**Background**

We are a start-up that builds remotely operated machines for heavy handling work. Our first users are test laboratories and workshops, where one person now needs a hoist and a helper to hold, turn and place awkward loads. We need a dual-arm humanoid upper-body robot on a stand. It copies the movements of an operator, who sees through its head. The first units go to users within a year, and we expect to change details after each batch.

**Goals**

- Carry 45 kg on each arm, measured at the tool face, in every pose.
- Reach at least 750 mm from the shoulder to the tool face.
- Follow the operator's arms in seven axes each.
- Turn both loads from one side to the other, half a turn, within 5 s.
- Give a stereo view with its own light. The head looks at least 80° to each side and 35° up and down.
- Carry its shoulders 1.1 to 1.4 m above the floor, for work at benches.

**Constraints**

- 25 units a year. This is a premium product: capability comes before price.
- It stands on a level indoor floor without anchors, and weighs under 550 kg complete.
- With its arms hanging it passes a doorway 1.0 m wide and 2.0 m high.
- 48 V supply, with no mains lead during work.
- Existing tools fit by six M8 screws on an 80 mm circle and one 8 mm dowel, round a 63 mm spigot 18 mm long. They take 24 V, 1 A and RS-485 from an M12 socket.
- A stop removes drive torque without dropping the load, and no single fault may defeat it. People stay out of reach during work.
- Dust and splashes occur at the tool.
- Boards and plugs can be reached on site with hand tools.
- We have a general workshop for machining, sheet metal, welding and 3D printing, and the usual suppliers of castings, mouldings, forgings, gears, coatings and electronics.

The designer's answer:

**What 45 kg at arm's length asks**

The payload is 441 N. I set the upper arm at 375 mm, the forearm at 370 and the tool face 74 beyond the wrist. The elbow axis lies 40 ahead of the upper arm and 60 ahead of the forearm's axis. With the elbow slightly bent, the reach is √(375² + 40²) + √(444² + 60²) = 825 mm. The payload alone then puts 441 × 0.825 = 364 N m on the shoulder. I estimate the arm's own share at about 85, so the shoulder has to hold 450 N m for good. The same sum gives 240 N m for the upper arm's roll, 215 for the elbow and at most 35 for the forearm's twist.

**Standing without anchors**

The worst case for tipping is both loads held out ahead with the waist turned by 90°, over the plate's short half. The payloads give 90 kg × 1.04 m = 94 kg m about the waist, and I estimate 31 kg m for the robot. The doorway limits the plate's width, so I take 830 × 1,200 mm of steel, with its edge 415 from the middle. At 40 thick it weighs 312 kg. With 543 kg in all, the centre of mass lies 125 / 543 = 0.23 m out, and about 1,000 N m hold the robot down.

A 20 mm plate would leave about 350 N m. If both shoulder brakes catch a sinking load, they can add up to 2 × (720 − 450) = 540 N m, so the thin plate loses.

A welded column of 140 mm square tube carries the waist, and its height puts the shoulders 1.24 m above the floor. Its bending moment is about 1.2 kN m, which gives under 20 MPa even beside the cable hatch. The battery sits on a bracket behind it.

**One drive, four sizes**

A motor that fits inside a human-sized shoulder gives 3.6 N m continuously. Planetary gears would need several stages, and 0.1° of play at the shoulder is already 1.4 mm at the tool. A strain wave set gives 160:1 in 51 mm without that play. At 80% efficiency, 3.6 × 160 × 0.8 = 460 N m. A set one size down bears only 281 N m on average, so the shoulder needs size 40.

The eleven rotary drives of waist and arms share one layout: output hub, crossed roller bearing, reducer, motor, brake, two encoders and board, in a row round a cable tube.

| Axis | Needed, N m | Rated | Peak | Brake | Reducer: mean, peak |
|---|---|---|---|---|---|
| Flexion, abduction | 450 | 455 | 750 | 720 | 586, 841 |
| Roll | 240 | 250 | 420 | 400 | 281, 484 |
| Elbow | 215 | 255 | 480 | 450 | 484, 738 |
| Twist | 35 | 45 | 100 | 100 | 47, 110 |
| Waist | – | 137 | 330 | 250 | 216, 333 |

No brake exceeds its reducer's repeated peak. At 90°/s the shoulder motor turns at 2,400 rpm, which is its rating.

The waist has inertia to move. With the arms pointing straight away from its axis, the loads are 0.37 + 0.83 = 1.20 m out and have 90 × 1.20² = 130 kg m²; with the robot I reckon on about 160. At 330 N m it gets to 45°/s in 0.4 s, so half a turn takes 4.4 s.

The flexion bearing is worst off with the arm straight out sideways. The tool is then 0.96 m from it, and the tilting moment is about 540 N m with the arm. That is 2 × 540 / 0.11 = 9.8 kN, and the weight adds 0.7 kN, against a static rating of 45 kN. At the waist, 2 × 1,230 / 0.173 = 14 kN and under 2 kN of weight stand against 40 kN.

Housings are turned from 7075 bar, so the seats for reducer and front rotor bearing can be cut in one holding. Where the reducer is as wide as the output bearing or wider, I split the case and clamp the reducer between its halves. Hardened pins carry the torque into hub and housing.

**Arms without hoses or loops**

The two flexion drives sit in the torso, back to back on 12 mm spine plates, so the arms don't carry them. From there to the forearm each arm is a chain of L-shaped links, each joining one drive's hub to the next drive's back. I mill them from 7075 billet. Castings would need patterns for left and right parts, and we will change these parts after the first users. The upper arm's link is a ribbed channel, with the cable trunk between its ribs.

An outside cable loop would snag on the load. The trunk therefore runs through the arm's hollow drives, from board to board. Its contacts are threaded first and then snap into their housings.

**A wrist that stays short**

Two rotary drives in series would be simple. But a second small drive, 114 across, would push the tool out by about that much: 441 × 0.114 = 50 N m more at the shoulder, or 500 against 455 rated. A stronger motor wouldn't save it, as the roll axis would need 240 + 50 = 290 N m and its reducer bears 281.

Instead, two ball screws in the forearm push rods on the tool yoke. Together they flex the wrist; against each other they deviate it. With the wrist bent 45° back, the rods' lever shrinks from 35 to 25 mm, and each rod carries 441 × 74 / (2 × 25) = 650 N. With the load across both axes, one rod can carry √2 × 650 = 920 N. A motor of 0.5 N m on a 2 mm lead gives 1,410 N at 90% efficiency. Roller guides take the rods' side moment, so the screws only push and pull. The two axes meet in a steel cross, through which the tool's leads pass.

A rubber bellows shields the wrist joint from dust and splashes, though the cuff above it still has open windows. It ends on a tray that hangs on the yoke, so it doesn't disturb the force sensor's reading.

**Skin, neck and head**

The covers are mostly 3 mm nylon, sintered and painted. Moulds make no sense for 25 robots, and thermoformed shells would need their screw bosses bonded in. Seams keep each large shell within the printer. Small fans behind perforated patches cool shoulders, upper arms, elbows and upper back.

The head needs little torque: 2.5 N m holds 5 kg at 50 mm. Two bought hollow servos pan and tilt it, with the camera leads through their bores.

**Stopping with a load in the air**

Two stop channels open both contactors and two 24 V lines. On each of the 13 drive and wrist boards, those lines hold two switches in series that feed gate drivers and brake coil. If either line falls, torque goes and the brake closes without firmware. A release key frees one axis at a time while the drive bus stays dead.

**Putting it together**

Drives are built and tested on the bench. The pedestal comes first, then waist, spine, neck post, front covers, electronics, and back and side covers. The rest of the neck and the head follow. The arms go on last, from the shoulder out, with everything below the shoulder built aside. Nearly all covers are screwed on, and the waist's board is reached through the column hatch.

**Check against the brief**

- Payload, 45 kg: missed at the shoulder and in doubt at the roll axis, otherwise to be tested. Without the second brakes that the stop needs, the drives hold it on every axis by calculation, but the shoulder has only 1% in hand and the roll axis 4%. If the arms share in the extra mass named below, the shoulder falls just short, at 364 + 85 × 110 / 95 = 462 N m. The second brakes of twist and wrist, 11 and 10 mm thick, can lengthen the forearm by as much and add 441 × 0.021 = 9 N m. That makes 471 at the shoulder, against 455 rated. Even without extra mass it makes 459 there, and 249 at the roll axis. Flexion, abduction and roll need motors with more continuous torque, sized for the calculated mass and length of an arm with its second brakes; their reducers bear 586 and 281. The links, and heating under a long hold, are to be tested too.
- Reach: met, 825 mm against 750. Seven axes: present, five rotary drives and two wrist axes on each arm. How well they follow the operator isn't shown: the station isn't in the model, and the control has to be worked out and tested.
- Half turn: met by calculation, 4.4 s.
- View: met, with two cameras and a lamp; 90° to each side and, as the neck leans 5° forward, 40° up and 50° down.
- Shoulder height: met, 1.24 m.
- Mass: met on a budget of 453 kg. The robot may come out nearer 110 kg than the 95 I allowed, which still passes. To be weighed.
- No anchors: met at rest; sudden stops are to be tested.
- Doorway: met, 830 mm wide and 1.66 m high.
- Supply: met, with a battery of 48 V and 20 Ah. Running time is to be tested.
- Tool interface: met only for flanges that stay within 53 mm of the middle. The six M8 threads on 80 mm, the 8 mm dowel hole, the 63 × 18 mm spigot and the M12 socket are there, but four M4 screw heads stand 4 mm proud of the tool face and have to be sunk.
- Stop: missed in part. The circuit has two channels and is to be tested with injected faults, but each arm motor has only one brake. If that fails, its axis can sink with the load. Each arm motor needs a second brake that holds the load alone and closes when the axis stands, or at once if the first doesn't slow it: braking together, the two could overload the reducer and tip the robot. It makes the drives longer and the arms heavier.
- Dust and splashes: not met as drawn. The windows in wrist cuffs and side members need covers; then to be tested.
- Service with hand tools: to be tested.
- 25 a year: no piece that we make needs a mould or die, but workshop hours are still to be planned, as is the delivery of the first units within a year. Cost: not costed.

Some weak spots stay open. A load centred 90 mm beyond the tool face can put 2,050 N on a rod, where the motor gives 1,410 and the brake holds 2π × 0.8 / 0.002 = 2,510, and asks 490 N m of a shoulder rated for 455, 280 of a roll axis rated for 250 and 52 of a twist axis rated for 45. Such loads have to be lighter or held closer. The controller watches the force sensor throughout and halts any lift or turn before merely holding the load would take a joint past its rating, leaving only the way back free. This limit is still to be programmed, and to be tested before anyone lifts a load with the robot. The two wrist axes can't reach their ends together. Whether the users can work within these limits has yet to be asked. At full deviation a bellows fold brushes the frame, so the folds must become shallower or the frame narrower. The gap between shoulder and upper arm covers closes as the arm moves, so people must stay clear, and the covers' edges there need reshaping or a guard. Hands come near when a freed axis is pushed aside, so a warning sign on each shoulder's flat outer face, just above the gap, marks it, and the arm may be pushed only at the forearm. The boards' circuits are to be checked before boards are ordered.

The model below still lacks the second brakes and the stronger shoulder and roll motors. I won't release it for building until both are in, along with the changes to covers, bellows and tool face named above.

design.py (build123d, millimetres) builds the pieces and their assembly, and ends with product, the parts list, where each made piece names the folder of its shop programs. Its other words: bodies: what moves as one, the first standing still; joins: how the copies of a body hold; joints: a tree, each at 0 in the pose drawn; loops: pins that close a linkage; couples: gears, screws, belts and cables; cables: drawn only; order: each copy with the way it comes from, and how far; show: about six seconds of the product at work; slings: cloth or cord fast to two bodies; yearly: how many are made in a year; spec: the ratings, loads, sizes and flows of such a product; drives: what moves each axis; tools: tool points with their payload. Part 1 of 6:

FILE: design.py
"""Teleoperated dual-arm upper-body robot on its laboratory pedestal: waist, two arms of seven axes, neck and head."""
import math
from bisect import bisect
from collections import defaultdict, namedtuple
from contextlib import contextmanager
from functools import cache
from itertools import accumulate
from types import SimpleNamespace
from typing import NamedTuple

from build123d import *


# ---------------------------------------------------------------- skeleton
LEFT, RIGHT = 1, -1  # the robot's own sides
FLOOR_PLATE = (830, 1200, 40)  # its mass keeps the loaded robot down
FLOOR_TOP = FLOOR_PLATE[2] / 2  # heights count from the middle of the plate
SHOULDER_X, SHOULDER_Y, SHOULDER_Z = 305, -216, 1218  # middle of the left shoulder, from the foot of the waist axis
ABDUCTION_RISE = 15  # the abduction axis lies this far above the flexion axis
UPPER_ARM = 375  # abduction axis to elbow axis
ELBOW_AHEAD = 40  # the elbow axis lies ahead of the upper arm
FOREARM_BACK, FOREARM_IN = 60, 12  # the forearm's axis lies behind and inside the middle of the elbow
FOREARM = 370  # elbow axis to wrist centre
CHEST_LEAN = 5  # shoulder beam and neck lean forward
NECK_AHEAD, TILT_Z = 35, 329  # from the flexion axis

WAIST_POSE, PAN_POSE, TILT_POSE = 21, -49, 17
Pose = namedtuple("Pose", "flexion abduction roll elbow twist wrist deviation")
ARM_POSE = {LEFT: Pose(-4, -3, -21, 35, -10, -4, 12), RIGHT: Pose(-1, 8, 2, 52, 5, -12, 2)}

BASE = Pos(0, 0, FLOOR_TOP)
TORSO = BASE * Rot(0, 0, WAIST_POSE)
CHEST_IN_TORSO = Pos(0, SHOULDER_Y, SHOULDER_Z) * Rot(CHEST_LEAN, 0, 0)
CHEST = TORSO * CHEST_IN_TORSO
NECK_BASE = CHEST * Pos(0, -NECK_AHEAD, 0)
NECK = NECK_BASE * Rot(0, 0, PAN_POSE)
HEAD = NECK * Pos(0, 0, TILT_Z) * Rot(-TILT_POSE, 0, 0)


@cache
def arm_frames(side):
    """The frame of each link of an arm: with the arm hanging, x points to the robot's left, y back and z up."""
    q = ARM_POSE[side]
    shoulder = TORSO * Pos(side * SHOULDER_X, SHOULDER_Y, SHOULDER_Z) * Rot(-q.flexion, 0, 0)
    upper = shoulder * Pos(0, 0, ABDUCTION_RISE) * Rot(0, -side * q.abduction, 0)
    elbow = upper * Rot(0, 0, q.roll) * Pos(0, -ELBOW_AHEAD, -UPPER_ARM)
    root = elbow * Rot(-q.elbow, 0, 0)
    forearm = root * Pos(-side * FOREARM_IN, FOREARM_BACK, 0) * Rot(0, 0, q.twist)
    cross = forearm * Pos(0, 0, -FOREARM) * Rot(-q.wrist, 0, 0)
    return SimpleNamespace(shoulder=shoulder, upper=upper, elbow=elbow, root=root, forearm=forearm, cross=cross, tool=cross * Rot(0, q.deviation, 0))


# ---------------------------------------------------------------- features that many pieces share
X, Y, Z = Vector(1, 0, 0), Vector(0, 1, 0), Vector(0, 0, 1)
FAR = 600
LEAD_IN = 0.5
SLIP, SHRINK, BOND, BEARING_FIT, BEARING_BOND = 0.06, 0.05, 0.06, 0.01, 0.03  # on the diameter
NIP, CLAMP_GAP = 0.03, 0.2  # a clamp bears on its bearing ring, which may be 0.12 under width, and stays this far off its own seat
DOWEL_D, DOWEL_LENGTH = 4, 12
PITCH = {2: 0.4, 3: 0.5, 4: 0.7, 5: 0.8, 6: 1, 8: 1.25, 10: 1.5, 12: 1.75, 16: 1.5}  # M16 is the cable glands' fine thread
CLEARANCE = {2: 2.4, 3: 3.4, 4: 4.5, 5: 5.5, 6: 6.6, 8: 9, 10: 11, 12: 13.5}
COUNTERBORE = {2: 4.4, 3: 6.2, 4: 8, 5: 9.5, 6: 11, 8: 15, 10: 18, 12: 20}
SCREW_HEAD = {2: (3.8, 1.5), 3: (5.5, 2.5), 4: (7, 3), 5: (8.5, 4), 6: (10, 5), 8: (13, 6), 10: (16, 8), 12: (18, 10)}  # ISO 4762: diameter, key
INSERT_LENGTH = {3: 4, 4: 6}


class Hole(NamedTuple):
    """kind: "drill" (through), "blind", "ream", "bore" (through, H7), "seat" (blind, H7), "tap" (blind) or "tap through"; a counterbore is sink_d across and sink deep."""
    at: Vector
    way: Vector
    d: float
    depth: float
    kind: str = "drill"
    sink_d: float = 0
    sink: float = 0


class Bolts(NamedTuple):
    """A set of equal screws: where the heads bear, the way they are driven, thread, length, the thickness they clamp, and how deep the heads are sunk."""
    seats: tuple
    way: Vector
    m: float
    length: float
    grip: float
    sunk: float = 0

    def clear(self):
        return [Hole(Vector(p) - self.way * self.sunk, self.way, CLEARANCE[self.m], self.sunk + self.grip, "drill", COUNTERBORE[self.m] * bool(self.sunk), self.sunk) for p in self.seats]

    def mouths(self):
        return [Vector(p) + self.way * self.grip for p in self.seats]

    def tapped(self, through=0):
        depth = through or math.ceil(2 * (self.length - self.grip + 1.5 * PITCH[self.m]) + 0.4) / 2
        return [Hole(p, self.way, self.m, depth, "tap through" if through else "tap") for p in self.mouths()]

    def threads(self, depth=0):
        """The tapped holes of a bought unit, for the parts list."""
        return [{"male": False, "d": h.d, "pitch": PITCH[h.d], "from": tuple(h.at), "to": tuple(h.at + h.way * h.depth)} for h in self.tapped(depth)]

    def within(self, place):
        return self._replace(seats=tuple(spot(place, p) for p in self.seats), way=heading(place, self.way))

    def on(self, side):
        return self._replace(seats=tuple(sided(p, side) for p in self.seats), way=sided(self.way, side))


class Dowels(NamedTuple):
    """Locating pins: where they cross a joint's face, and the way into the piece that they are pressed in."""
    spots: tuple
    way: Vector

    def tight(self):
        return [Hole(p, self.way, DOWEL_D, DOWEL_LENGTH / 2 + 1, "ream") for p in self.spots]

    def loose(self, through=0):
        return [Hole(p, -self.way, DOWEL_D + 0.05, through or DOWEL_LENGTH / 2 + 1, "drill" if through else "blind") for p in self.spots]

    def within(self, place):
        return Dowels(tuple(spot(place, p) for p in self.spots), heading(place, self.way))


def spot(place, point):
    return (place * Pos(point)).position


def heading(place, way):
    return spot(place, way) - place.position


def sided(point, side):
    x, y, z = point
    return Vector(side * x, y, z)


def frame(origin, z_dir, x_dir=None, side=LEFT):
    return Plane(origin=sided(origin, side), z_dir=sided(z_dir, side), x_dir=sided(x_dir, side) if x_dir else None).location


def polar(r, degrees, z=0):
    return Vector(r * math.cos(math.radians(degrees)), r * math.sin(math.radians(degrees)), z)


def bolt_circle(d, count, z, phase=0.5):
    return tuple(polar(d / 2, (k + phase) * 360 / count, z) for k in range(count))


def corners(x, y, z):
    return tuple(Vector(sx * x, sy * y, z) for sx in (1, -1) for sy in (1, -1))


def block(x=(-FAR, FAR), y=(-FAR, FAR), z=(-FAR, 3 * FAR)):
    return Solid.make_box(x[1] - x[0], y[1] - y[0], z[1] - z[0], Plane(origin=(x[0], y[0], z[0])))


def rod(at, way, d, length):
    return Solid.make_cylinder(d / 2, length, Plane(origin=at, z_dir=way))


def taper(at, way, d0, d1, length):
    return Solid.make_cone(d0 / 2, d1 / 2, length, Plane(origin=at, z_dir=way))


def ball(at, d):
    return Solid.make_sphere(d / 2, Plane(origin=at), angle1=-90, angle2=90)


def lines(*points):
    return [Edge.make_line(a, b) for a, b in zip(points, points[1:])]


def prism(edges, way):
    return Solid.extrude(Face(Wire(edges)), Vector(way))


def core_depth(hole):
    return hole.depth + 1.5 * PITCH[hole.d] + 0.2 if hole.kind == "tap" else hole.depth


def bores(holes):
    """The rooms that holes take."""
    rooms = [rod(h.at, h.way, h.d, h.depth) for h in holes]
    rooms += [rod(h.at, h.way, round(h.d - PITCH[h.d], 1), core_depth(h)) for h in holes if h.kind == "tap"]
    return rooms + [rod(h.at, h.way, h.sink_d, h.sink) for h in holes if h.sink]


def cut(rooms):
    add(rooms, mode=Mode.SUBTRACT)


def drill(holes):
    cut(bores(holes))


def broken(profile, lead_in=LEAD_IN):
    """A turned profile, corners as (radius, z), with a lead-in chamfer on each square outer corner."""
    points = [Vector(r, z) for r, z in profile]
    turn = sum(a.cross(b).Z for a, b in zip(points, points[1:] + points[:1]))
    out = []
    for a, b, c in zip(points[-1:] + points[:-1], points, points[1:] + points[:1]):
        u, v = (b - a).normalized(), (c - b).normalized()
        size = min(lead_in, 0.3 * (b - a).length, 0.3 * (c - b).length)
        square = u.cross(v).Z * math.copysign(1, turn) > 0.99 and b.X > 0
        out += [b - u * size, b + v * size] if square else [b]
    return [(round(p.X, 3), round(p.Y, 3)) for p in out]


def ring(bore, d, z0, z1):
    return [(bore / 2, z0), (d / 2, z0), (d / 2, z1), (bore / 2, z1)]


def half_section(profile):
    return Face(Wire.make_polygon([(r, 0, z) for r, z in profile]))


def outline(circles, plane=Plane.XY):
    """The face inside a band drawn anticlockwise round circles (u, v, radius); radius 0 is a sharp corner, a negative one a hollow."""
    spans = []
    for (u0, v0, r0), (u1, v1, r1) in zip(circles, circles[1:] + circles[:1]):
        angle = math.atan2(v1 - v0, u1 - u0) - math.acos((r0 - r1) / math.hypot(u1 - u0, v1 - v0))
        out = Vector(math.cos(angle), math.sin(angle))
        spans.append((Vector(u0, v0) + out * r0, Vector(u1, v1) + out * r1, Vector(-out.Y, out.X)))
    edges = []
    for (a, b, along), (c, _, _) in zip(spans, spans[1:] + spans[:1]):
        edges += [Edge.make_line(a, b)] + ([Edge.make_tangent_arc(b, along, c)] if (c - b).length > 1e-6 else [])
    return plane * Face(Wire(edges))


def rounded(u0, u1, v0, v1, r, plane=Plane.XY):
    return outline([(u0 + r, v0 + r, r), (u1 - r, v0 + r, r), (u1 - r, v1 - r, r), (u0 + r, v1 - r, r)], plane)


def across_x(x):
    """A sketch plane with y and z as its axes."""
    return Plane.YZ.offset(x)


def across_y(y):
    """A sketch plane with x and z as its axes."""
    return Plane.XZ.offset(-y)


def across_z(z):
    return Plane.XY.offset(z)


def turned(profile, holes=()):
    with BuildPart() as piece:
        revolve(half_section(profile), Axis.Z)
        if holes:
            drill(holes)
    return piece.part


def mirrored(part):
    with BuildPart() as piece:
        add(part)
        mirror(about=Plane.YZ, mode=Mode.REPLACE)
    return piece.part


# ---------------------------------------------------------------- standard parts
# Socket screws are of class 12.9, and every one that goes into metal is set with medium thread locker.
@cache
def make_screw(m, length):
    """ISO 4762 socket cap screw."""
    head, key = SCREW_HEAD[m]
    with BuildPart() as screw:
        revolve(half_section([(0, -length), (0.38 * m, -length), (m / 2, 0.12 * m - length), (m / 2, 0), (head / 2, 0), (head / 2, 0.9 * m), (0.45 * head, m), (0, m)]), Axis.Z)
        with BuildSketch(across_z(m)):
            RegularPolygon(key / 2, 6, major_radius=False)
        extrude(amount=-0.55 * m, mode=Mode.SUBTRACT)
    return screw.part


@cache
def make_tapping_screw(length):
    """Pan-head tapping screw, 2.9 across."""
    return turned([(0, -length), (0.3, -length), (1.45, 2.3 - length), (1.45, 0), (2.75, 0), (2.75, 1.4), (1.8, 2.4), (0, 2.4)])


@cache
def make_ring(bore, d, length):
    """A washer, spacer, insert or bush, standing on z = 0."""
    return turned(ring(bore, d, 0, length))


def make_cable_gland():
    """M16 x 1.5, for cables of 4.5 to 10."""
    with BuildPart() as gland:
        revolve(half_section([(5.1, -8), (8, -8), (8, 0), (7.6, 0), (7.6, 5.5), (10.6, 5.5), (10.6, 19), (7.6, 25), (5.1, 25)]), Axis.Z)
        with BuildSketch():
            RegularPolygon(9.5, 6, major_radius=False)
            Circle(5.1, mode=Mode.SUBTRACT)
        extrude(amount=3.5)
    return gland.part


@cache
def make_tube_seal(bore, d, width):
    """As it is before fitting: the rim is 0.2 over its bore, the lip 0.3 under the tube."""
    r, rim = bore / 2, d / 2 + 0.1
    return turned([(r + 0.4, 0), (rim - 0.3, 0), (rim, 0.5), (rim, width), (rim - 0.6, width), (rim - 0.6, 1), (r + 0.8, 1), (r + 0.5, width - 0.4), (r - 0.15, width - 0.4), (r - 0.15, width - 0.9)])


@cache
def make_insert(m):
    return turned(ring(m, m + 1, -INSERT_LENGTH[m], 0))


@cache
def make_dowel(d, length):
    return turned(broken(ring(0, d, 0, length)))


@cache
def make_bearing(bore, d, width, part):
    """The inner or the outer ring of a ball bearing, with balls and seals drawn as part of the outer one."""
    split = bore + 0.32 * (d - bore)
    return turned(broken(ring(bore, split, 0, width) if part == "inner" else ring(split + 0.1, d, 0, width), 0.3))


# ---------------------------------------------------------------- skin
# Upright rows: (z, half width, front y, back y, fullness, y of the widest line). Fullness 2 is an ellipse, 6 nearly square.
WALL, SEAM, RUNNING_GAP = 3, 0.8, 1.5
TORSO_ROWS = [(670, 134, -129, 126, 2.2, 0), (760, 134, -120, 118, 2.3, 0), (820, 135, -119, 114, 2.3, 0), (870, 144, -131, 100, 2.4, -12),
              (920, 162, -156, 80, 2.5, -36), (970, 186, -189, 57, 2.5, -66), (1020, 210, -227, 32, 2.55, -97), (1070, 232, -263, 10, 2.6, -127),
              (1120, 246, -292, -13, 2.6, -152), (1170, 246, -311, -33, 2.75, -172), (1220, 236, -318, -48, 2.9, -186), (1260, 220, -319, -64, 2.7, -197),
              (1290, 201, -318, -86, 2.4, -207), (1312, 176, -318, -116, 2.3, -218), (1333, 120, -318, -160, 2.1, -238), (1353, 77, -319, -192, 2, -255),
              (1374, 62, -322, -204, 2, -263), (1406, 57, -324, -210, 2, -267)]
FLANK = [(127, 660), (126, 760), (127, 830), (135, 920), (151, 1020), (167, 1120), (178, 1220), (183, 1340), (184, 1420)]  # (x, z) of the torso's flat sides
HEM = [(-150, 730), (-88, 700), (-30, 683), (25, 694), (72, 732), (100, 790), (135, 815)]  # (y, z) of the torso shells' lower edge
ARCH = [(0, 1084), (58, 1072), (98, 1028), (114, 960), (120, 890), (121, 845)]  # (x, z) of the seam over the abdomen
TORSO_SPLIT = [(-42, 600), (-42, 850), (-150, 1060), (-196, 1312), (-236, 1352), (-246, 1420)]  # (y, z) of the seam between front and back shells
PANEL_LOW, CHEST_LOW, BACK_SEAM = 850, 1050, 1045  # seams that keep each shell within the printer
NOTCH_HALF, NOTCH_SPRING, NOTCH_TOP = 80, 777, 803
BADGE_Z, BADGE_HALF, BADGE_HIGH, BADGE_RIM = 1212, 41, 51, 4
SLEEVE = [(130, 538.5), (126, 610), (119, 690), (106, 812)]  # (radius, z)
# Shoulder rows, along x: (x, front y, back y, bottom z, top z, fullness above and below, z of the widest line).
SHOULDER_ROWS = [(-78, -86, 84, -89, 87, (2, 2.3), 0), (-66, -89, 84, -118, 94, (2.05, 2.8), 2), (-45, -92, 84, -180, 104, (2.1, 3), 5), (0, -93, 84, -250, 115, (2.2, 3), 10),
                 (45, -89, 84, -180, 114, (2.2, 3), 13), (64, -86, 84, -118, 109, (2.1, 2.7), 14), (76, -84, 84, -76, 103, (2, 2.1), 15)]
SHOULDER_CAP = (76, 91, 14, 82, 69)  # from x, to x, centre z, radius at its root and at its face
SHOULDER_BACK = (78, 94.5)  # radius and end y of the round back
SKIRT_R = 130  # the running seam about the abduction axis
SHOULDER_PANEL_Z = -43
ROLL_SEAM_Z = -215
UPPER_ROWS = [(ROLL_SEAM_Z, 85, -88, 88, 2.9, 0), (-170, 86, -89, 89, 3, 0), (-120, 86, -90, 90, 3.1, 0), (-80, 86, -90, 90, 3.1, 0)]
HUMP_ROWS = [(-208, 60, 20, 112, 3, 66), (-190, 76, 20, 142, 3.5, 80), (-150, 83, 20, 157, 4, 88), (-90, 80, 20, 157, 4, 90), (-40, 71, 20, 152, 4, 91),
             (0, 68, 20, 148, 4, 91), (35, 62, 20, 141, 4, 89), (58, 44, 20, 133, 3.5, 87), (68, 22, 39, 123, 3, 85)]
ELBOW_TOP = UPPER_ARM + ROLL_SEAM_Z - RUNNING_GAP
ELBOW_ROWS = [(7, 77, -40, 112, 3, 38), (50, 82, -47, 122, 3, 38), (100, 83, -48, 126, 2.9, 40), (ELBOW_TOP, 83, -46, 126, 2.9, 40)]
GUARD_ROWS = [(-28, 103, -56, 124, 4, 8), (10, 106, -56, 128, 3.6, 16), (45, 107, -56, 132, 3.2, 26), (75, 103, -55, 134, 3, 34), (100, 92, -53, 133, 2.9, 38),
              (125, 86, -52, 131, 2.9, 40), (ELBOW_TOP, 86, -50, 130, 2.9, 40)]
GUARD_EDGE = [(-2, -48, 158), (84, -45, 54), (104, 8, -20)]  # three points of the slanted edge that ends in the guard's point
DRUM_R, DRUM_CROWN, DRUM_HALF, DRUM_CAP, DRUM_FACE_R = 84, 86, 83, 96, 73
TWIST_SEAM_Z = -135
ROOT_ROWS = [(TWIST_SEAM_Z + RUNNING_GAP, 74, -66, 68, 3, 0), (-100, 74, -63, 69, 3.2, 2), (-60, 73, -58, 68, 3.2, 4), (-7, 70, -52, 60, 3, 2)]
CUFF_TOP, BOOT_TOP = -258, -296
FOREARM_ROWS = [(BOOT_TOP, 72, -66, 66, 3.2, 0), (CUFF_TOP, 73, -67, 67, 3.1, 0), (-195, 74, -69, 69, 3, 0), (TWIST_SEAM_Z, 74, -66, 68, 3, 0)]
NECK_RING = (182, 221, 57, 55)  # from z, to z, radius below and above
NECK_DOME_R, NECK_SLOT_HALF = 42, 48
HEAD_ROWS = [(-27, 84, 14, 90, (2.6, 3), 46), (-14, 101, -4, 108, (2.6, 3), 46), (12, 109, -16, 122, (2.6, 2.4), 46), (34, 109, -44, 124, (2.6, 2), 46),
             (50, 107, -68, 122, (2.6, 1.95), 46), (68, 104, -76, 116, (2.5, 2.2), 46), (81, 98, -75, 107, (2.4, 2.3), 44), (88, 84, -62, 93, (2.3, 2.2), 38),
             (93, 58, -36, 70, (2.2, 2.1), 28), (95, 30, -8, 48, (2, 2), 22)]
HEAD_SPLIT = [(-130, 69), (-30, 69), (10, 62), (33, 42), (33, -60)]  # (y, z) of the seam between face and back, and of the rim's front edge
RIM_EDGE, RIM_THICK, RIM_GLUE, RIM_END_X = [(-130, 82), (-29, 82), (16, 74), (46, 48), (46, -60)], 3.5, 1.001, 72  # the rim's inside is the head, a thousandth larger for the glue
HEAD_EAR = (35, 70)  # diameter and reach of the bulges over the tilt hub
EYE_X, EYE_Y, EYE_Z, EYE_R, EYE_ROOT = 82, -50, 15, 35, -28
FAIRING_END = (70, 31, 12, 36)  # x, y, z and radius where an eye's fairing runs into the head
LAMP = (-77, 47, 66, 24, 34)  # face y, from z, to z, half width below and above


# ---------------------------------------------------------------- sculpted bodies
UPRIGHT = Plane(origin=(0, 0, 0), x_dir=(0, 0, 1), z_dir=(0, 1, 0))


def section(x, y0, y1, z0, z1, above, below, mid):
    """The outline across X at x: y0 to y1 wide at height mid, z0 to z1 high, with a fullness above and below."""
    y, half, edges = (y0 + y1) / 2, (y1 - y0) / 2, []
    for high, power in ((z1 - mid, above), (z0 - mid, below)):
        turns = [k * math.pi / 400 for k in range(401)]
        rise = [abs(math.sin(t)) ** (2 / power) if 0 < k < 400 else 0 for k, t in enumerate(turns)]
        fine = [Vector(x, y + half * math.copysign(abs(math.cos(t)) ** (2 / power), math.cos(t)), mid + high * r) for t, r in zip(turns, rise)]
        run = [0, *accumulate((b - a).length for a, b in zip(fine, fine[1:]))]
        spots = [(bisect(run, s := run[-1] * k / 12) - 1, s) for k in range(1, 12)]
        points = [fine[0], *(fine[i] + (fine[i + 1] - fine[i]) * ((s - run[i]) / (run[i + 1] - run[i])) for i, s in spots), fine[-1]]
        ways = [Vector(0, 0, way * high).normalized() * (run[-1] / 12) for way in (1, -1)]
        edges.append(Edge.make_spline(points, ways, parameters=list(range(13)), scale=False))
    return Wire(edges)


def even(rows, pitch):
    """Rows at even steps, on curves that pass through the given ones and never overshoot them."""
    steps = [math.hypot(b[0] - a[0], max(abs(v - u) for u, v in zip(a[1:5], b[1:5]))) for a, b in zip(rows, rows[1:])]
    rates = [[(v - u) / h for u, v in zip(a, b)] for a, b, h in zip(rows, rows[1:], steps)]
    slopes = [rates[0], *([2 * p * q / (p + q) if p * q > 0 else 0 for p, q in zip(a, b)] for a, b in zip(rates, rates[1:])), rates[-1]]
    out, count = [], min(max(round(sum(steps) / pitch), 7), 40)
    for i in range(count):
        s, k = i * sum(steps) / (count - 1), 0
        while k < len(steps) - 1 and s > steps[k]:
            s, k = s - steps[k], k + 1
        t, h = s / steps[k], steps[k]
        out.append([(1 + 2 * t) * (1 - t) ** 2 * a + t * (1 - t) ** 2 * h * p + t * t * (3 - 2 * t) * b + t * t * (t - 1) * h * q
                    for a, b, p, q in zip(rows[k], rows[k + 1], slopes[k], slopes[k + 1])])
    return out


def body(rows, wall=0.0, ends=(-1, -1), at=Plane.XY, pitch=22):
    """A smooth solid along X. With a wall it is the room inside; ends says how far each end of the room is drawn in (or, if negative, runs on)."""
    rows = [(*r[:5], *(r[5] if isinstance(r[5], tuple) else (r[5], r[5])), r[6]) for r in rows]
    if wall:
        near = [(rows[max(k - 1, 0)], rows[min(k + 1, len(rows) - 1)]) for k in range(len(rows))]
        rows = [[r[0], *(r[i] + wall * math.hypot(1, (b[i] - a[i]) / (b[0] - a[0])) * (1 if i % 2 else -1) for i in range(1, 5)), *r[5:]] for r, (a, b) in zip(rows, near)]
        rows[0][0] += ends[0]
        rows[-1][0] -= ends[1]
    return Solid.make_loft([at * section(*r) for r in even(rows, pitch)])


def upright(rows, wall=0.0, ends=(-1, -1), pitch=22):
    return body([(z, -half, half, front, back, n, mid) for z, half, front, back, n, mid in rows], wall, ends, UPRIGHT, pitch)


def one(shape):
    """The largest solid of what a cut has left."""
    return max(shape.solids(), key=lambda s: s.volume)


def between_flanks(inset):
    left, right = ([(side * (x - inset), -FAR, z) for x, z in FLANK] for side in (LEFT, RIGHT))
    return prism([Edge.make_spline(left), Edge.make_line(left[-1], right[-1]), Edge.make_spline(right[::-1]), Edge.make_line(right[0], left[0])], (0, 2 * FAR, 0))


@cache
def torso_body(wall=0):
    return one(upright(TORSO_ROWS, wall) & between_flanks(wall))


@cache
def torso_trim():
    """What is cut from the torso's shells: below the hem, the notch over the waist sleeve, and above the neck's foot."""
    hem = [(-FAR, y, z) for y, z in HEM]
    below = prism([Edge.make_spline(hem), *lines(hem[-1], (-FAR, HEM[-1][0], 600), (-FAR, HEM[0][0], 600), hem[0])], (2 * FAR, 0, 0))
    a, b = (-NOTCH_HALF, 0, NOTCH_SPRING), (NOTCH_HALF, 0, NOTCH_SPRING)
    notch = prism([Edge.make_three_point_arc(a, (0, 0, NOTCH_TOP), b), *lines(b, (NOTCH_HALF + 3, 0, 600), (-NOTCH_HALF - 3, 0, 600), a)], (0, -200, 0))
    return [below, notch, CHEST_IN_TORSO * block(z=(NECK_RING[0] - SEAM, 300))]


@cache
def shoulder_body(wall=0):
    """The shoulder's hood, with the round back over the abduction drive and the flat cap on its outer side."""
    x0, x1, z, r0, r1 = SHOULDER_CAP
    hood = body(SHOULDER_ROWS, wall, (-1, WALL)) & rod((0, -FAR / 2, ABDUCTION_RISE), Y, 2 * (SKIRT_R - wall), FAR)
    back = rod((0, 30, ABDUCTION_RISE), Y, 2 * (SHOULDER_BACK[0] - 1.3 * wall), SHOULDER_BACK[1] - 30 + wall)
    cap = taper((x0 - 2 * wall, 0, z), X, 2 * (r0 - 2.5 * wall), 2 * (r1 - wall), x1 - x0 + wall)
    return one(one(hood).fuse(back, cap))


@cache
def upper_body(wall=0):
    """The upper arm, and the hump on its back that covers the link to the shoulder."""
    shoulder = rod((0, -FAR / 2, 0), Y, 2 * (SKIRT_R + RUNNING_GAP + 0.8 * wall), FAR / 2 + SHOULDER_BACK[1] + 1 - 2 * wall)
    return one(one(upright(UPPER_ROWS, wall).fuse(upright(HUMP_ROWS, wall, (wall, wall)))).cut(shoulder))


def drum_room(r):
    return rod((-FAR / 2, 0, 0), X, 2 * r, FAR)


@cache
def elbow_body(wall=0):
    return upright(ELBOW_ROWS, wall, (wall, -1))


def drum_profile():
    """Half of the elbow's drum, along z."""
    outside = [(DRUM_CROWN, SEAM / 2), (DRUM_CROWN, DRUM_HALF / 2), (DRUM_R, DRUM_HALF), (DRUM_FACE_R, DRUM_CAP), (0, DRUM_CAP)]
    return outside + [(0, DRUM_CAP - WALL), (DRUM_FACE_R - 1.2, DRUM_CAP - WALL), (DRUM_R - WALL, DRUM_HALF - 1.2), (DRUM_CROWN - WALL, DRUM_HALF / 2), (DRUM_CROWN - WALL, SEAM / 2)]


def above(a, b, c):
    """All that lies above the plane through three points."""
    normal = (Vector(b) - Vector(a)).cross(Vector(c) - Vector(b))
    return Plane(origin=b, z_dir=normal * math.copysign(1, normal.Z)) * block(z=(0, FAR))


def over_drum(gap):
    return Rot(0, 90, 0) * Solid.revolve(half_section([(0, 0), (DRUM_CROWN + gap, 0), (DRUM_CROWN + gap, DRUM_HALF + gap / 2), (DRUM_FACE_R + gap, DRUM_CAP + 0.8 * gap), (0, DRUM_CAP + 0.8 * gap)]), 360, Axis.Z)


@cache
def guard_body():
    tip = Vector(GUARD_EDGE[2])
    skin = one(upright(GUARD_ROWS).fuse(over_drum(4)))
    return one(skin & one(one(above(*GUARD_EDGE) & above(tip + X, tip, tip + Vector(0, 10, 8))) & block(x=(2, FAR), y=(-FAR, 92))))


@cache
def root_body(wall=0):
    return Pos(-FOREARM_IN, FOREARM_BACK) * upright(ROOT_ROWS, wall, (-1, wall))


@cache
def forearm_body(wall=0):
    return upright(FOREARM_ROWS, wall, (wall, -1))


def skull(wall):
    return upright(HEAD_ROWS if wall <= 0 else HEAD_ROWS[:-1], wall, (wall, wall), 12)


@cache
def head_body(wall=0):
    fairings = [Solid.make_loft([Wire.make_circle(r - wall, Plane(origin=(side * x, y, z), x_dir=-X * side, z_dir=Y)) for x, y, z, r in
                                 ((EYE_X, EYE_ROOT + wall, EYE_Z, EYE_R - 0.5), FAIRING_END)], ruled=True) for side in (LEFT, RIGHT)]
    ears = rod(-X * (HEAD_EAR[1] - wall), X, HEAD_EAR[0] - 2 * wall, 2 * (HEAD_EAR[1] - wall))
    return one(one(one(skull(wall).fuse(*fairings)).fuse(ears)).cut(neck_slot(wall)))


def neck_slot(grow=0):
    """The room that the neck sweeps in the head, 45 degrees each way."""
    r, half, slope = NECK_DOME_R + 3 + grow, NECK_SLOT_HALF + grow, math.radians(38)
    return Solid.extrude(outline([(0, 0, r), (-r / math.sin(slope) - 100 / math.tan(slope), -100, 0), (r / math.sin(slope) + 100 / math.tan(slope), -100, 0)], across_x(-half)), X * 2 * half)


# ---------------------------------------------------------------- rotary drives
# Each is built about z, with the face of its output hub at z = 0: hub and crossed roller bearing, strain wave reducer, middle wall, frameless motor,
# power-off brake, end shield, two encoder rings, drive board and cap, in a row round a cable tube. The fixed link bolts on behind the shield.
# Where the circular spline is wider than the output bearing the case is split: the spline is clamped between bearing bell and motor housing, and centres both.
# Hardened pins take the torque from the reducer into hub and housing; rim screws draw the clamp disc up to the output bearing.
# The front rotor bearing locates the shaft. The rear one floats in the shield, and a wave washer takes the play out of both.
# The cable tube stops in the hub, passes a lip seal in the wave generator, and runs in a steady bearing at the encoders.
class Pins(NamedTuple):
    """A set of hardened dowel pins along z, by their middles."""
    middles: tuple
    d: float
    length: float

    def seats(self, face, way):
        """Their blind holes, from a face at a height."""
        return [Hole(Vector(p.X, p.Y, face), way, self.d, self.length / 2 - abs(face - p.Z) + 0.25, "ream") for p in self.middles]


def drive_size(**given):
    s = SimpleNamespace(**{"link_sunk": 0, "split": False, "input": 11, **given})
    s.face = -1 - s.retainer  # front of the housing, or of the bell
    s.roller_front = s.face - 1.5
    s.roller_back = s.roller_front - s.roller[2]
    s.disc_back = s.roller_back - s.disc
    s.gear_front = s.roller_back if s.split else s.disc_back  # in a split case the flexspline's boss reaches through the clamp disc
    s.cup_front = s.disc_back - (1 if s.split else 2)
    s.gear_back = s.gear_front - s.gear_length
    s.ring_front = s.gear_back + s.spline
    s.shaft_front = s.gear_back + s.input - s.tube_seal[2]
    s.wall_back = s.gear_back - s.ball[2] - 1.5
    s.stator_front = s.wall_back - 2
    s.stator_back = s.stator_front - s.stator[2]
    s.end = s.mount + s.shield  # back of the housing
    s.rear_ball = s.mount + SHIELD_LIP + BEARING_FLOAT
    s.brake_back = s.rear_ball + s.ball[2] + WAVE_HIGH
    s.brake_front = s.brake_back + s.brake[1]
    s.rotor_seat_back = max(s.stator_back, s.brake_front + 2)
    s.shaft_back = s.mount - 1.5
    s.steady_back = s.shaft_back - 0.5 - s.steady[2]
    s.board_z = s.mount - BOARD_SPACER
    s.track_z = s.board_z + SENSOR_HIGH + AIR_GAP  # the magnetised faces of both encoder rings
    s.plug_z = s.board_z - BOARD_THICK - 5
    s.cap_end = s.mount - s.cap
    s.land_d = s.roller[0] + 6  # hub and clamp disc bear on the inner ring only
    s.retainer_bolts = Bolts(bolt_circle(s.retainer_circle, s.retainer_count, s.face + 2.5), -Z, s.retainer_m, s.retainer_screw, 2.5, s.retainer - 2.5)
    s.ring_seat = s.ring_front + BELL_FLANGE * s.split
    s.ring_bolts = Bolts(bolt_circle(s.ring_circle, s.ring_count, s.ring_seat), -Z, s.ring_m, s.ring_screw, s.ring_seat - s.gear_back)
    sunk = s.hub_m + 0.5
    s.hub_bolts = Bolts(bolt_circle(s.hub_circle, s.count, SPIGOT - sunk), -Z, s.hub_m, s.hub_screw, SPIGOT - sunk - s.gear_front, sunk)
    s.brake_bolts = Bolts(bolt_circle(s.brake[0] - 9, 3, s.mount, 0), Z, 3, s.ball[2] + 9, s.brake_back - s.mount)
    s.board_bolts = Bolts(tuple(polar(s.board_hole_r, a, s.board_z - BOARD_THICK - 4) for a in BOARD_HOLE_ANGLES), Z, 3, 20, BOARD_SPACER + BOARD_THICK + 4)
    s.link_bolts = Bolts(bolt_circle(s.link_circle, s.link_count, LINK - s.link_sunk), -Z, s.link_m, s.link_screw, LINK - s.link_sunk, s.link_sunk)
    s.hub_dowel = Dowels((X * s.link_circle / 2,), -Z)
    s.mount_dowel = Dowels((Vector(s.mount_circle / 2, 0, s.end),), Z)  # clocks the shield, and the drive on its link
    s.hub_pins = Pins(bolt_circle(s.hub_circle, s.count // 2, (s.gear_front + s.roller_back) / 2, 0), *s.hub_pin)
    s.ring_pins = Pins(bolt_circle(s.ring_circle, s.ring_count // 2, s.gear_back, 0), s.ring_m, s.ring_pin)
    circle, count, phase, m, length = s.rim
    seats = [p for p in bolt_circle(circle, count, s.disc_back + length, phase) if math.hypot(p.X - s.link_circle / 2, p.Y) > 7]  # one may give way to the dowel
    s.rim_bolts = Bolts(tuple(seats), -Z, m, length, length - s.disc, -s.disc_back - length)
    return s


LINK = 12  # thickness of the links where they bolt to a drive, unless they name another
SPIGOT, PILOT = 2, 3  # heights of the pilots on hub and shield
SPLINE_PILOT, SPLINE_COLLAR, BELL_FLANGE = 5, 3, 10  # bell and housing reach this far over the spline, with a wall so thick
SHIELD_WALL, SHIELD_LIP, BEARING_FLOAT, FLOATING_FIT = 7.5, 1, 0.5, 0.02
WAVE_HIGH, WAVE_FREE, WAVE_THICK = 1, 1.25, 0.25  # the wave washer's fitted and drawn height; it is 2.5 high when free
MOUNT_DOWEL_LENGTH, TUBE_STOP = 16, 0.5  # the tube ends on a step in the hub and on a lip of the output ring
BOARD_SPACER, BOARD_THICK, BOARD_HOLE_ANGLES = 10, 1.6, (90, 215, 325)
SENSOR_HIGH, AIR_GAP, ENCODER_THICK = 1, 0.5, 2
MOTOR_LEAD_ANGLE, FAN_PLUG = 270, (-32, 13)
CAN_PLUG = Vector(-0.34, 0.25)  # in board diameters
# Rings: bore and diameter. Motor plug: width, depth and height of the mated pair. Lead: radius at the stator, radius and diameter of the hole that its plug passes.
BIG_END = dict(ball=(25, 37, 7), tube=(16, 18), tube_seal=(18, 24, 3), steady=(18, 24, 4), motor_ring=(35, 45), output_ring=30, pilot_d=90, board_d=82, board_hole_r=37.5, cap=27,
               motor_pad_r=34, motor_plug=(18.7, 8.3, 19), motor_pins=(5.2, 3), lead_d=3, brake_plug=(23, 26.5), shield=4, electrics="large")
BIG_MOTOR = dict(stator=(90, 127, 25), rotor=(72, 88.6), **BIG_END)
# Rim: circle, count, phase, thread and length of the screws for the clamp disc.
WAIST = drive_size(name="Waist", roller=(160, 186, 13), hub_d=166, front_d=212, waist_d=(139, 139), disc=5, count=8,
                   retainer=8, retainer_circle=199, retainer_count=8, retainer_m=5, retainer_screw=10,
                   gear_d=110, gear_length=44, spline=20, cup_d=82, ring_circle=100, ring_count=8, ring_m=5, ring_screw=30, boss_d=54, hub_circle=42, hub_m=6, hub_screw=35,
                   hub_pin=(6, 16), ring_pin=10, rim=(148, 16, 0.5, 5, 20), brake=(56, 13), lead=(46.5, 38.5, 23),
                   mount=-123, flange_d=176, mount_circle=156, mount_m=8, mount_thread=9, link_circle=144, link_count=8, link_m=8, link_screw=25, spigot_d=72, **BIG_MOTOR)
LARGE = drive_size(name="Large", split=True, roller=(90, 130, 16), hub_d=110, front_d=145, waist_d=(136, 135), disc=4.5, count=8,
                   retainer=7, retainer_circle=137, retainer_count=18, retainer_m=3, retainer_screw=10,
                   gear_d=135, gear_length=51, input=15, spline=17, cup_d=104, ring_circle=120, ring_count=12, ring_m=5, ring_screw=35, boss_d=64, hub_circle=50, hub_m=8, hub_screw=30,
                   hub_pin=(6, 16), ring_pin=10, rim=(81, 12, 0, 4, 25), brake=(68, 16), lead=(46.5, 46.5, 23),
                   mount=-123, flange_d=150, mount_circle=139, mount_m=6, mount_thread=9, link_circle=98, link_count=12, link_m=6, link_screw=20, spigot_d=68, **BIG_MOTOR)
MEDIUM = drive_size(name="Medium", split=True, roller=(80, 110, 13), hub_d=86, front_d=125, waist_d=(116, 112), disc=4.5, count=8,
                    retainer=7, retainer_circle=117, retainer_count=12, retainer_m=3, retainer_screw=10,
                    gear_d=110, gear_length=42, input=13, spline=14, cup_d=82, ring_circle=100, ring_count=12, ring_m=4, ring_screw=30, boss_d=52, hub_circle=40, hub_m=6, hub_screw=30,
                    hub_pin=(6, 16), ring_pin=10, rim=(72, 10, 0, 4, 22),
                    stator=(74, 104, 20), rotor=(60, 72.8), brake=(56, 13), lead=(43, 38.5, 23),
                    mount=-106, flange_d=124, mount_circle=114, mount_m=5, mount_thread=9, link_circle=66, link_count=10, link_m=6, link_screw=22, spigot_d=54, **BIG_END)
SMALL = drive_size(name="Small", roller=(80, 96, 8), hub_d=86, front_d=114, waist_d=(97, 85), disc=3.5, count=6,
                   retainer=7, retainer_circle=105, retainer_count=6, retainer_m=3, retainer_screw=8,
                   gear_d=85, gear_length=17, input=9, spline=7, cup_d=62, ring_circle=75, ring_count=6, ring_m=3, ring_screw=14, boss_d=40, hub_circle=26, hub_m=4, hub_screw=25,
                   hub_pin=(4, 12), ring_pin=8, rim=(71, 8, 0, 3, 16),
                   stator=(45, 70, 14), rotor=(32, 44), brake=(48, 11), lead=(27, 25, 16), ball=(17, 26, 5), tube=(10, 12), tube_seal=(12, 16, 3), steady=(12, 18, 4),
                   motor_ring=(28, 38), output_ring=24, pilot_d=72, board_d=65, board_hole_r=28.5, cap=24,
                   motor_pad_r=27, motor_plug=(12.6, 5.6, 15), motor_pins=(3.5, 1.8), lead_d=2, brake_plug=(17, 21.5), shield=4, electrics="small",
                   mount=-81, flange_d=94, mount_circle=82, mount_m=4, mount_thread=9, link_circle=50, link_count=8, link_m=5, link_screw=14, link_sunk=5.5, spigot_d=38)


def mount_bolts(s, thick=LINK):
    """The screws that hold a drive to a link of that thickness."""
    return Bolts(bolt_circle(s.mount_circle, 8, s.mount - thick), Z, s.mount_m, thick + s.shield + s.mount_thread, thick + s.shield)


def housing_profile(s):
    front, flange, motor, seat = s.front_d / 2, s.flange_d / 2, s.stator[1] / 2, s.roller[1] / 2
    gear, neck, ball_seat, (over_gear, over_motor) = s.gear_d / 2, s.ball[1] / 2 - 2, (s.ball[1] + BEARING_BOND) / 2, (d / 2 for d in s.waist_d)
    if s.split:
        over_gear, top = gear + SPLINE_COLLAR, s.gear_back + SPLINE_PILOT
        outside, inside = [(over_gear, top)], [(gear, top)]
    else:
        front_back, gear_seat = (s.gear_front - 9, s.gear_front - 1) if s is WAIST else (s.roller_back - 4.5, s.gear_back + SPLINE_PILOT)
        outside = [(front, s.face), (front, front_back), (over_gear, front_back)]
        inside = [(seat, s.face), (seat, s.roller_back), (seat - 3, s.roller_back), (seat - 3, gear_seat), (gear, gear_seat)]
    outside += [(over_gear, s.gear_back - 4), (over_motor, s.gear_back - 4)] * (over_gear != over_motor) + [(over_motor, s.end + 15), (flange, s.end + 15), (flange, s.end)]
    inside += [(gear, s.gear_back), (ball_seat, s.gear_back), (ball_seat, s.wall_back + 1.5), (neck, s.wall_back + 1.5), (neck, s.wall_back), (motor - 2, s.wall_back), (motor - 2, s.stator_front),
               (motor + BOND / 2, s.stator_front), (motor + BOND / 2, s.end)]
    return broken(outside + inside[::-1])


def housing_holes(s):
    ring_threads = s.ring_bolts.tapped(s.gear_back - (s.stator_front if s.split else s.wall_back) if s.ring_circle < s.stator[1] else 0)
    return s.retainer_bolts.tapped() * (not s.split) + ring_threads + mount_bolts(s).tapped() + s.ring_pins.seats(s.gear_back, -Z) + s.mount_dowel.tight()


def bell_profile(s):
    """Carries the output bearing. The screws through its inner flange are driven through the empty bearing seat."""
    front, waist, seat, gear, bore = s.front_d / 2, s.waist_d[0] / 2, s.roller[1] / 2, s.gear_d / 2, s.cup_d / 2 + 2
    collar, back = gear + SPLINE_COLLAR, s.ring_front - SPLINE_PILOT
    outside = [(front, s.face), (front, s.roller_back - 4.5), (waist, s.roller_back - 4.5), *[(waist, s.ring_front + 4), (collar, s.ring_front + 4)] * (waist < collar), (collar, back)]
    inside = [(seat, s.face), (seat, s.roller_back), (seat - 3, s.roller_back), (seat - 3, s.ring_seat), (bore, s.ring_seat), (bore, s.ring_front), (gear, s.ring_front), (gear, back)]
    return broken(outside + inside[::-1])


def bell_holes(s):
    return s.retainer_bolts.tapped() + s.ring_bolts._replace(grip=BELL_FLANGE, sunk=s.roller_back - s.ring_seat).clear()


def retainer_profile(s):
    """Clamps the outer ring of the crossed roller bearing and holds the lip seal."""
    seal, spigot, lip, flange = s.hub_d / 2 + 4, (s.roller[1] - SLIP) / 2, s.hub_d / 2 + 2, s.face + CLAMP_GAP
    return broken([(seal, -1), (s.front_d / 2, -1), (s.front_d / 2, flange), (spigot, flange), (spigot, s.roller_front - NIP), (lip, s.roller_front - NIP), (lip, -6), (seal, -6)], 0.4)


def hub_profile(s):
    seat, bore, shoulder, back = (s.roller[0] + BEARING_FIT) / 2, (s.tube[1] + BOND) / 2, s.roller_front - NIP, s.roller_back + CLAMP_GAP
    relief = [(s.hub_d / 2, s.roller_front + 1), (s.land_d / 2, s.roller_front + 1)] * (s.hub_d > s.land_d)
    heel = s.boss_d / 2 + (0 if s.split else 1)
    return broken([(s.tube[0] / 2, SPIGOT), ((s.spigot_d - SLIP) / 2, SPIGOT), ((s.spigot_d - SLIP) / 2, 0), (s.hub_d / 2, 0), *relief, (s.land_d / 2, shoulder), (seat, shoulder), (seat, back),
                   (heel + CLAMP_GAP, back), (heel, s.roller_back), (bore, s.roller_back), (bore, 0), (s.tube[0] / 2, 0)])


def hub_holes(s):
    link_threads = s.link_bolts.tapped(NIP - s.roller_front if s.link_circle > s.land_d else 0)
    return s.hub_bolts.clear() + s.rim_bolts.clear() + link_threads + s.hub_dowel.tight() + s.hub_pins.seats(s.roller_back, Z)


def disc_profile(s):
    """Clamps the inner ring of the crossed roller bearing."""
    return broken(ring(s.boss_d + 2 if s.split else s.tube[1] + 0.4, s.land_d, s.disc_back, s.roller_back))


def disc_holes(s):
    passing = [] if s.split else s.hub_bolts._replace(sunk=0).clear() + s.hub_pins.seats(s.roller_back, -Z)
    return [h._replace(at=Vector(h.at.X, h.at.Y, s.roller_back), depth=s.disc) for h in s.rim_bolts.tapped(s.disc) + passing]


def shaft_seats(s):
    """The ground seats, as diameter, from and to: gear, front bearing, brake hub, rear bearing."""
    journal, step_z = s.ball[0] + BEARING_FIT, s.rear_ball + s.ball[2]
    return [(s.ball[0] - 1 + SHRINK, s.gear_back, s.shaft_front), (journal, s.wall_back + 1.5, s.gear_back), (s.ball[0] + 1 + SHRINK, step_z, s.brake_front), (journal, s.shaft_back, step_z)]


def shaft_profile(s):
    gear, front, brake, rear = ([(d / 2, high), (d / 2, low)] for d, low, high in shaft_seats(s))
    seat, bore, collar, brake_stop = (s.rotor[0] - BOND) / 2, s.tube[1] / 2 + 0.5, s.ball[0] / 2 + 1.4, s.ball[0] / 2 + 2.8
    return broken([(bore, s.shaft_front), *gear, *front, (collar, s.wall_back + 1.5), (collar, s.wall_back - 1), (seat + 2, s.wall_back - 1), (seat + 2, s.stator_front), (seat, s.stator_front),
                   (seat, s.rotor_seat_back), (brake_stop, s.rotor_seat_back), (brake_stop, s.brake_front), *brake, *rear, (bore, s.shaft_back)], 0.3)

def carrier_profile(s):
    """Holds the tube's steady bearing, and the motor's encoder ring round the output's. Built with the shield's back at z = 0.
    It is of the shaft's steel, so that heat leaves the fit as it is, and is pressed against the shaft's end with retaining compound."""
    end, steady_back, track = (z - s.mount for z in (s.shaft_back, s.steady_back, s.track_z))
    bore, seat, hub, rim, shoulder = (s.ball[0] + BEARING_FIT - SHRINK) / 2, (s.steady[1] + BEARING_BOND) / 2, s.ball[0] / 2 + 1.8, (s.motor_ring[0] - BOND) / 2, track + ENCODER_THICK
    stop, room = min(bore, seat) - 1, s.output_ring / 2 + 0.8
    return broken([(bore, 1.4), (hub, 1.4), (hub, shoulder + 2), (rim + 2, shoulder + 2), (rim + 2, shoulder), (rim, shoulder), (rim, track + 0.2), (room, track + 0.2), (room, steady_back),
                   (seat, steady_back), (seat, end - 0.5), (stop, end - 0.5), (stop, end), (bore, end)], 0.2)


def shield_profile(s):
    """It slides over the rear bearing; the brake is drawn onto its boss, and closes the bearing's pocket over the wave washer."""
    spigot, pilot, seat, face = (s.stator[1] + BOND - SLIP) / 2, (s.pilot_d - SLIP) / 2, (s.ball[1] + FLOATING_FIT) / 2, s.mount + SHIELD_WALL
    boss = [(s.brake[0] / 2 - 1.5, s.brake_back), (s.brake[0] / 2 - 1.5, face)] * (s.brake_back > face)
    return broken([(seat, s.brake_back), *boss, (spigot, face), (spigot, s.end), (s.flange_d / 2, s.end), (s.flange_d / 2, s.mount), (pilot, s.mount), (pilot, s.mount - PILOT),
                   (s.board_d / 2 + 1, s.mount - PILOT), (s.board_d / 2 + 1, s.mount), (seat - 2, s.mount), (seat - 2, s.mount + SHIELD_LIP), (seat, s.mount + SHIELD_LIP)], 0.4)


def shield_holes(s):
    leads = Hole(polar(s.lead[1], MOTOR_LEAD_ANGLE, s.mount - PILOT), Z, s.lead[2], SHIELD_WALL + PILOT)
    return mount_bolts(s).clear() + s.brake_bolts.clear() + s.board_bolts.tapped(SHIELD_WALL) + s.mount_dowel.loose(s.shield) + [leads]


def tube_profile(s):
    return broken(ring(*s.tube, s.track_z + TUBE_STOP, 0), 0.3)


def make_housing(s):
    return turned(housing_profile(s), housing_holes(s))


def make_bell(s):
    return turned(bell_profile(s), bell_holes(s))


def make_retainer(s):
    return turned(retainer_profile(s), s.retainer_bolts.clear())


def make_hub(s):
    return turned(hub_profile(s), hub_holes(s))


def make_clamp_disc(s):
    return turned(disc_profile(s), disc_holes(s))


def make_rotor_shaft(s):
    return turned(shaft_profile(s))


def make_encoder_carrier(s):
    return turned(carrier_profile(s))


def make_end_shield(s):
    return turned(shield_profile(s), shield_holes(s))


def make_cable_tube(s):
    return turned(tube_profile(s))


def motor_pin_holes(s, x, y):
    """The three plated holes of a motor plug."""
    apart, d = s.motor_pins
    return [Hole(Vector(x + k * apart, y, BOARD_THICK), -Z, d, BOARD_THICK) for k in (-1, 0, 1)]


def make_drive_board(s):
    with BuildPart() as board:
        with BuildSketch():
            Circle(s.board_d / 2)
            Circle(s.tube[1] / 2, mode=Mode.SUBTRACT)
            with Locations(*[polar(s.board_hole_r, -a) for a in BOARD_HOLE_ANGLES]):
                Circle(1.6, mode=Mode.SUBTRACT)
        extrude(amount=BOARD_THICK)
        drill(motor_pin_holes(s, 0, s.motor_pad_r))
    return board.part


def make_drive_cap(s):
    """Guards the board, and stays on while leads are plugged: it has a window over the motor's plugs, at +y, one over the supply's, at -x, and one over the outlet's. Built on the board's top face."""
    r, top, foot = s.pilot_d / 2 - 0.7, s.board_z - BOARD_THICK - s.cap_end, s.board_z - BOARD_THICK - s.mount + PILOT + 0.3
    posts = [polar(s.board_hole_r, -a) for a in BOARD_HOLE_ANGLES]
    windows = [(-0.6, 0.6, 0.52, 1.2), (-1.2, -0.45, -0.62, 0.25), (0.12, 0.86, -0.62, 0.36)]  # in radii
    with BuildPart() as cap:
        revolve(half_section([(r - 1.6, foot), (r, foot), (r, top - 1), (r - 1, top), (10, top), (10, top - 1.6), (r - 1.6, top - 1.6)]), Axis.Z)
        for window in windows:
            extrude(rounded(*(round(v * r) for v in window), 3), top + 1, Z, mode=Mode.SUBTRACT)
        cut(block((-9, 9), (0, r + 1), (foot - 1, 1)))
        add([rod(p, Z, 7.8, top - 1) for p in posts] + [rod(p * ((r - 3) / s.board_hole_r), Z, 5.5, top - 1) for p in posts])
        cut([rod(p + Z * 4, Z, 5.9, top) for p in posts] + [rod(p, Z, 3.4, top) for p in posts])
    return cap.part


def make_motor_plug(s):
    """The board's keyed socket with the motor's plug in it; the three leads leave its top sideways."""
    width, depth, high = s.motor_plug
    with BuildPart() as plug:
        extrude(rounded(-width / 2, width / 2, -depth / 2, depth / 2, 0.3 * depth), high, Z)
    return plug.part


def make_roller_ring(s, part):
    (bore, d, width), middle = s.roller, (s.roller_front + s.roller_back) / 2
    r = (bore + d) / 4 + (-0.03 if part == "inner" else 0.03) - 0.5
    race = [(r, s.roller_front), (r, middle + width / 4), (r + width / 4, middle), (r, middle - width / 4), (r, s.roller_back)]
    edge = (bore if part == "inner" else d) / 2
    return turned(broken(race + [(edge, s.roller_back), (edge, s.roller_front)]))


def make_lip_seal(s):
    """As it is before fitting: the rim is 0.3 over its bore, the lip 0.6 under the hub."""
    r = s.hub_d / 2
    return turned([(r + 4.15, -1.5), (r + 4.15, -5.5), (r + 3.5, -6), (r + 2.8, -6), (r + 2.8, -2.7), (r + 1.2, -2.7), (r + 1, -5), (r - 0.3, -5), (r - 0.3, -4.4), (r + 0.4, -1.5)])


def make_stator(s):
    return turned(broken(ring(*s.stator[:2], s.stator_back, s.stator_front)))


def make_rotor(s):
    return turned(broken(ring(*s.rotor, s.stator_back, s.stator_front)))


def make_brake_magnet(s):
    front, room = s.brake_front, s.brake[0] / 2 - 8
    return turned([(s.ball[1] / 2 - 2, s.brake_back), (s.brake[0] / 2, s.brake_back), (s.brake[0] / 2, front), (s.ball[0] / 2 + 3.5, front), (s.ball[0] / 2 + 3.5, front - 1.5), (room, front - 1.5),
                   (room, front - 4.7), (s.ball[1] / 2 - 2, front - 4.7)], s.brake_bolts.tapped())


def make_brake_disc(s):
    """The hub, which a sleeve presses home through the magnet's bore, and the friction disc that floats on its splines."""
    front, hub = s.brake_front, s.ball[0] / 2 + 3
    return turned([((s.ball[0] + 1) / 2, front), (hub, front), (hub, front - 1.6), (s.brake[0] / 2 - 8.5, front - 1.6), (s.brake[0] / 2 - 8.5, front - 4.6), (hub - 1, front - 4.6), (hub - 1, front - 8), ((s.ball[0] + 1) / 2, front - 8)])


def make_wave_washer(s):
    """Three waves between the brake's back, at z = 0, and the rear bearing's outer ring."""
    outer, count = s.ball[1] / 2 - 0.2, 24
    heights = [(WAVE_THICK - WAVE_FREE) * (1 - math.cos(3 * k * math.tau / count)) / 2 for k in range(count)]
    sections = [Rot(0, 0, k * 360 / count) * half_section(ring(2 * outer - 3.6, 2 * outer, z - WAVE_THICK, z)).outer_wire() for k, z in enumerate(heights)]
    with BuildPart() as washer:
        add([Solid.make_loft([sections[(start + k) % count] for k in range(5)]) for start in range(0, count, 4)])
    return washer.part


def make_circular_spline(s):
    bolts = s.ring_bolts._replace(seats=bolt_circle(s.ring_circle, s.ring_count, s.ring_front), grip=s.spline)
    return turned(broken(ring(s.cup_d + 0.2, s.gear_d - SLIP, s.gear_back, s.ring_front)), bolts.clear() + s.ring_pins.seats(s.gear_back, Z))


def make_flexspline(s):
    """The cup, with its tapped boss."""
    cup, boss, bore, through = s.cup_d / 2, s.boss_d / 2, s.tube[1] / 2 + 0.5, min(s.gear_length - s.input - 1, 14)
    profile = [(bore, s.gear_front), (boss, s.gear_front), (boss, s.cup_front), (cup, s.cup_front), (cup, s.gear_back + 1), (cup - 1, s.gear_back + 1), (cup - 1, s.cup_front - 1),
               (boss, s.cup_front - 1), (boss, s.gear_front - through), (bore, s.gear_front - through)]
    return turned(profile, s.hub_bolts.tapped(through) + s.hub_pins.seats(s.gear_front, -Z))


def make_wave_generator(s):
    """With its flexible bearing."""
    r, bore, top = s.cup_d / 2 - 1.1, (s.ball[0] - 1) / 2, s.gear_back + s.input
    return turned([(bore, s.gear_back), (bore + 2, s.gear_back), (bore + 2, s.gear_back + 1.5), (r, s.gear_back + 1.5), (r, top), (bore, top)])


def make_motor_lead_bush(s):
    return turned(ring(s.lead[2] - 2, s.lead[2], 0, SHIELD_WALL))


def make_motor_encoder(s):
    return turned(ring(*s.motor_ring, 0, ENCODER_THICK))


def make_output_encoder(s):
    bore, seat, r = s.tube[0] / 2, (s.tube[1] + BOND) / 2, s.output_ring / 2
    return turned([(bore, 0), (r, 0), (r, ENCODER_THICK), (seat, ENCODER_THICK), (seat, TUBE_STOP), (bore, TUBE_STOP)])


def link_seat(s, place, thick=LINK):
    """The holes of a link that carries a drive, behind its shield."""
    return mount_bolts(s, thick).within(place).clear() + s.mount_dowel.within(place * Pos(0, 0, -s.shield)).loose(thick)


def hub_screws(s, thick=LINK):
    """The screws that hold a link to a drive's hub; in a thicker link the heads are sunk."""
    return s.link_bolts._replace(sunk=s.link_sunk + thick - LINK)


def link_face(s, place, thick=LINK):
    """The holes of a link that a drive's hub turns."""
    return hub_screws(s, thick).within(place).clear() + s.hub_dowel.within(place).loose(thick)


def link_bores(*seats, thick=LINK):
    """The bores that take the pilots of drives: (the drive's size, its frame, "hub" or "shield")."""
    return [Hole(spot(at, Z * (0 if end == "hub" else s.mount - thick)), heading(at, Z), s.spigot_d if end == "hub" else s.pilot_d, thick, "bore") for s, at, end in seats]
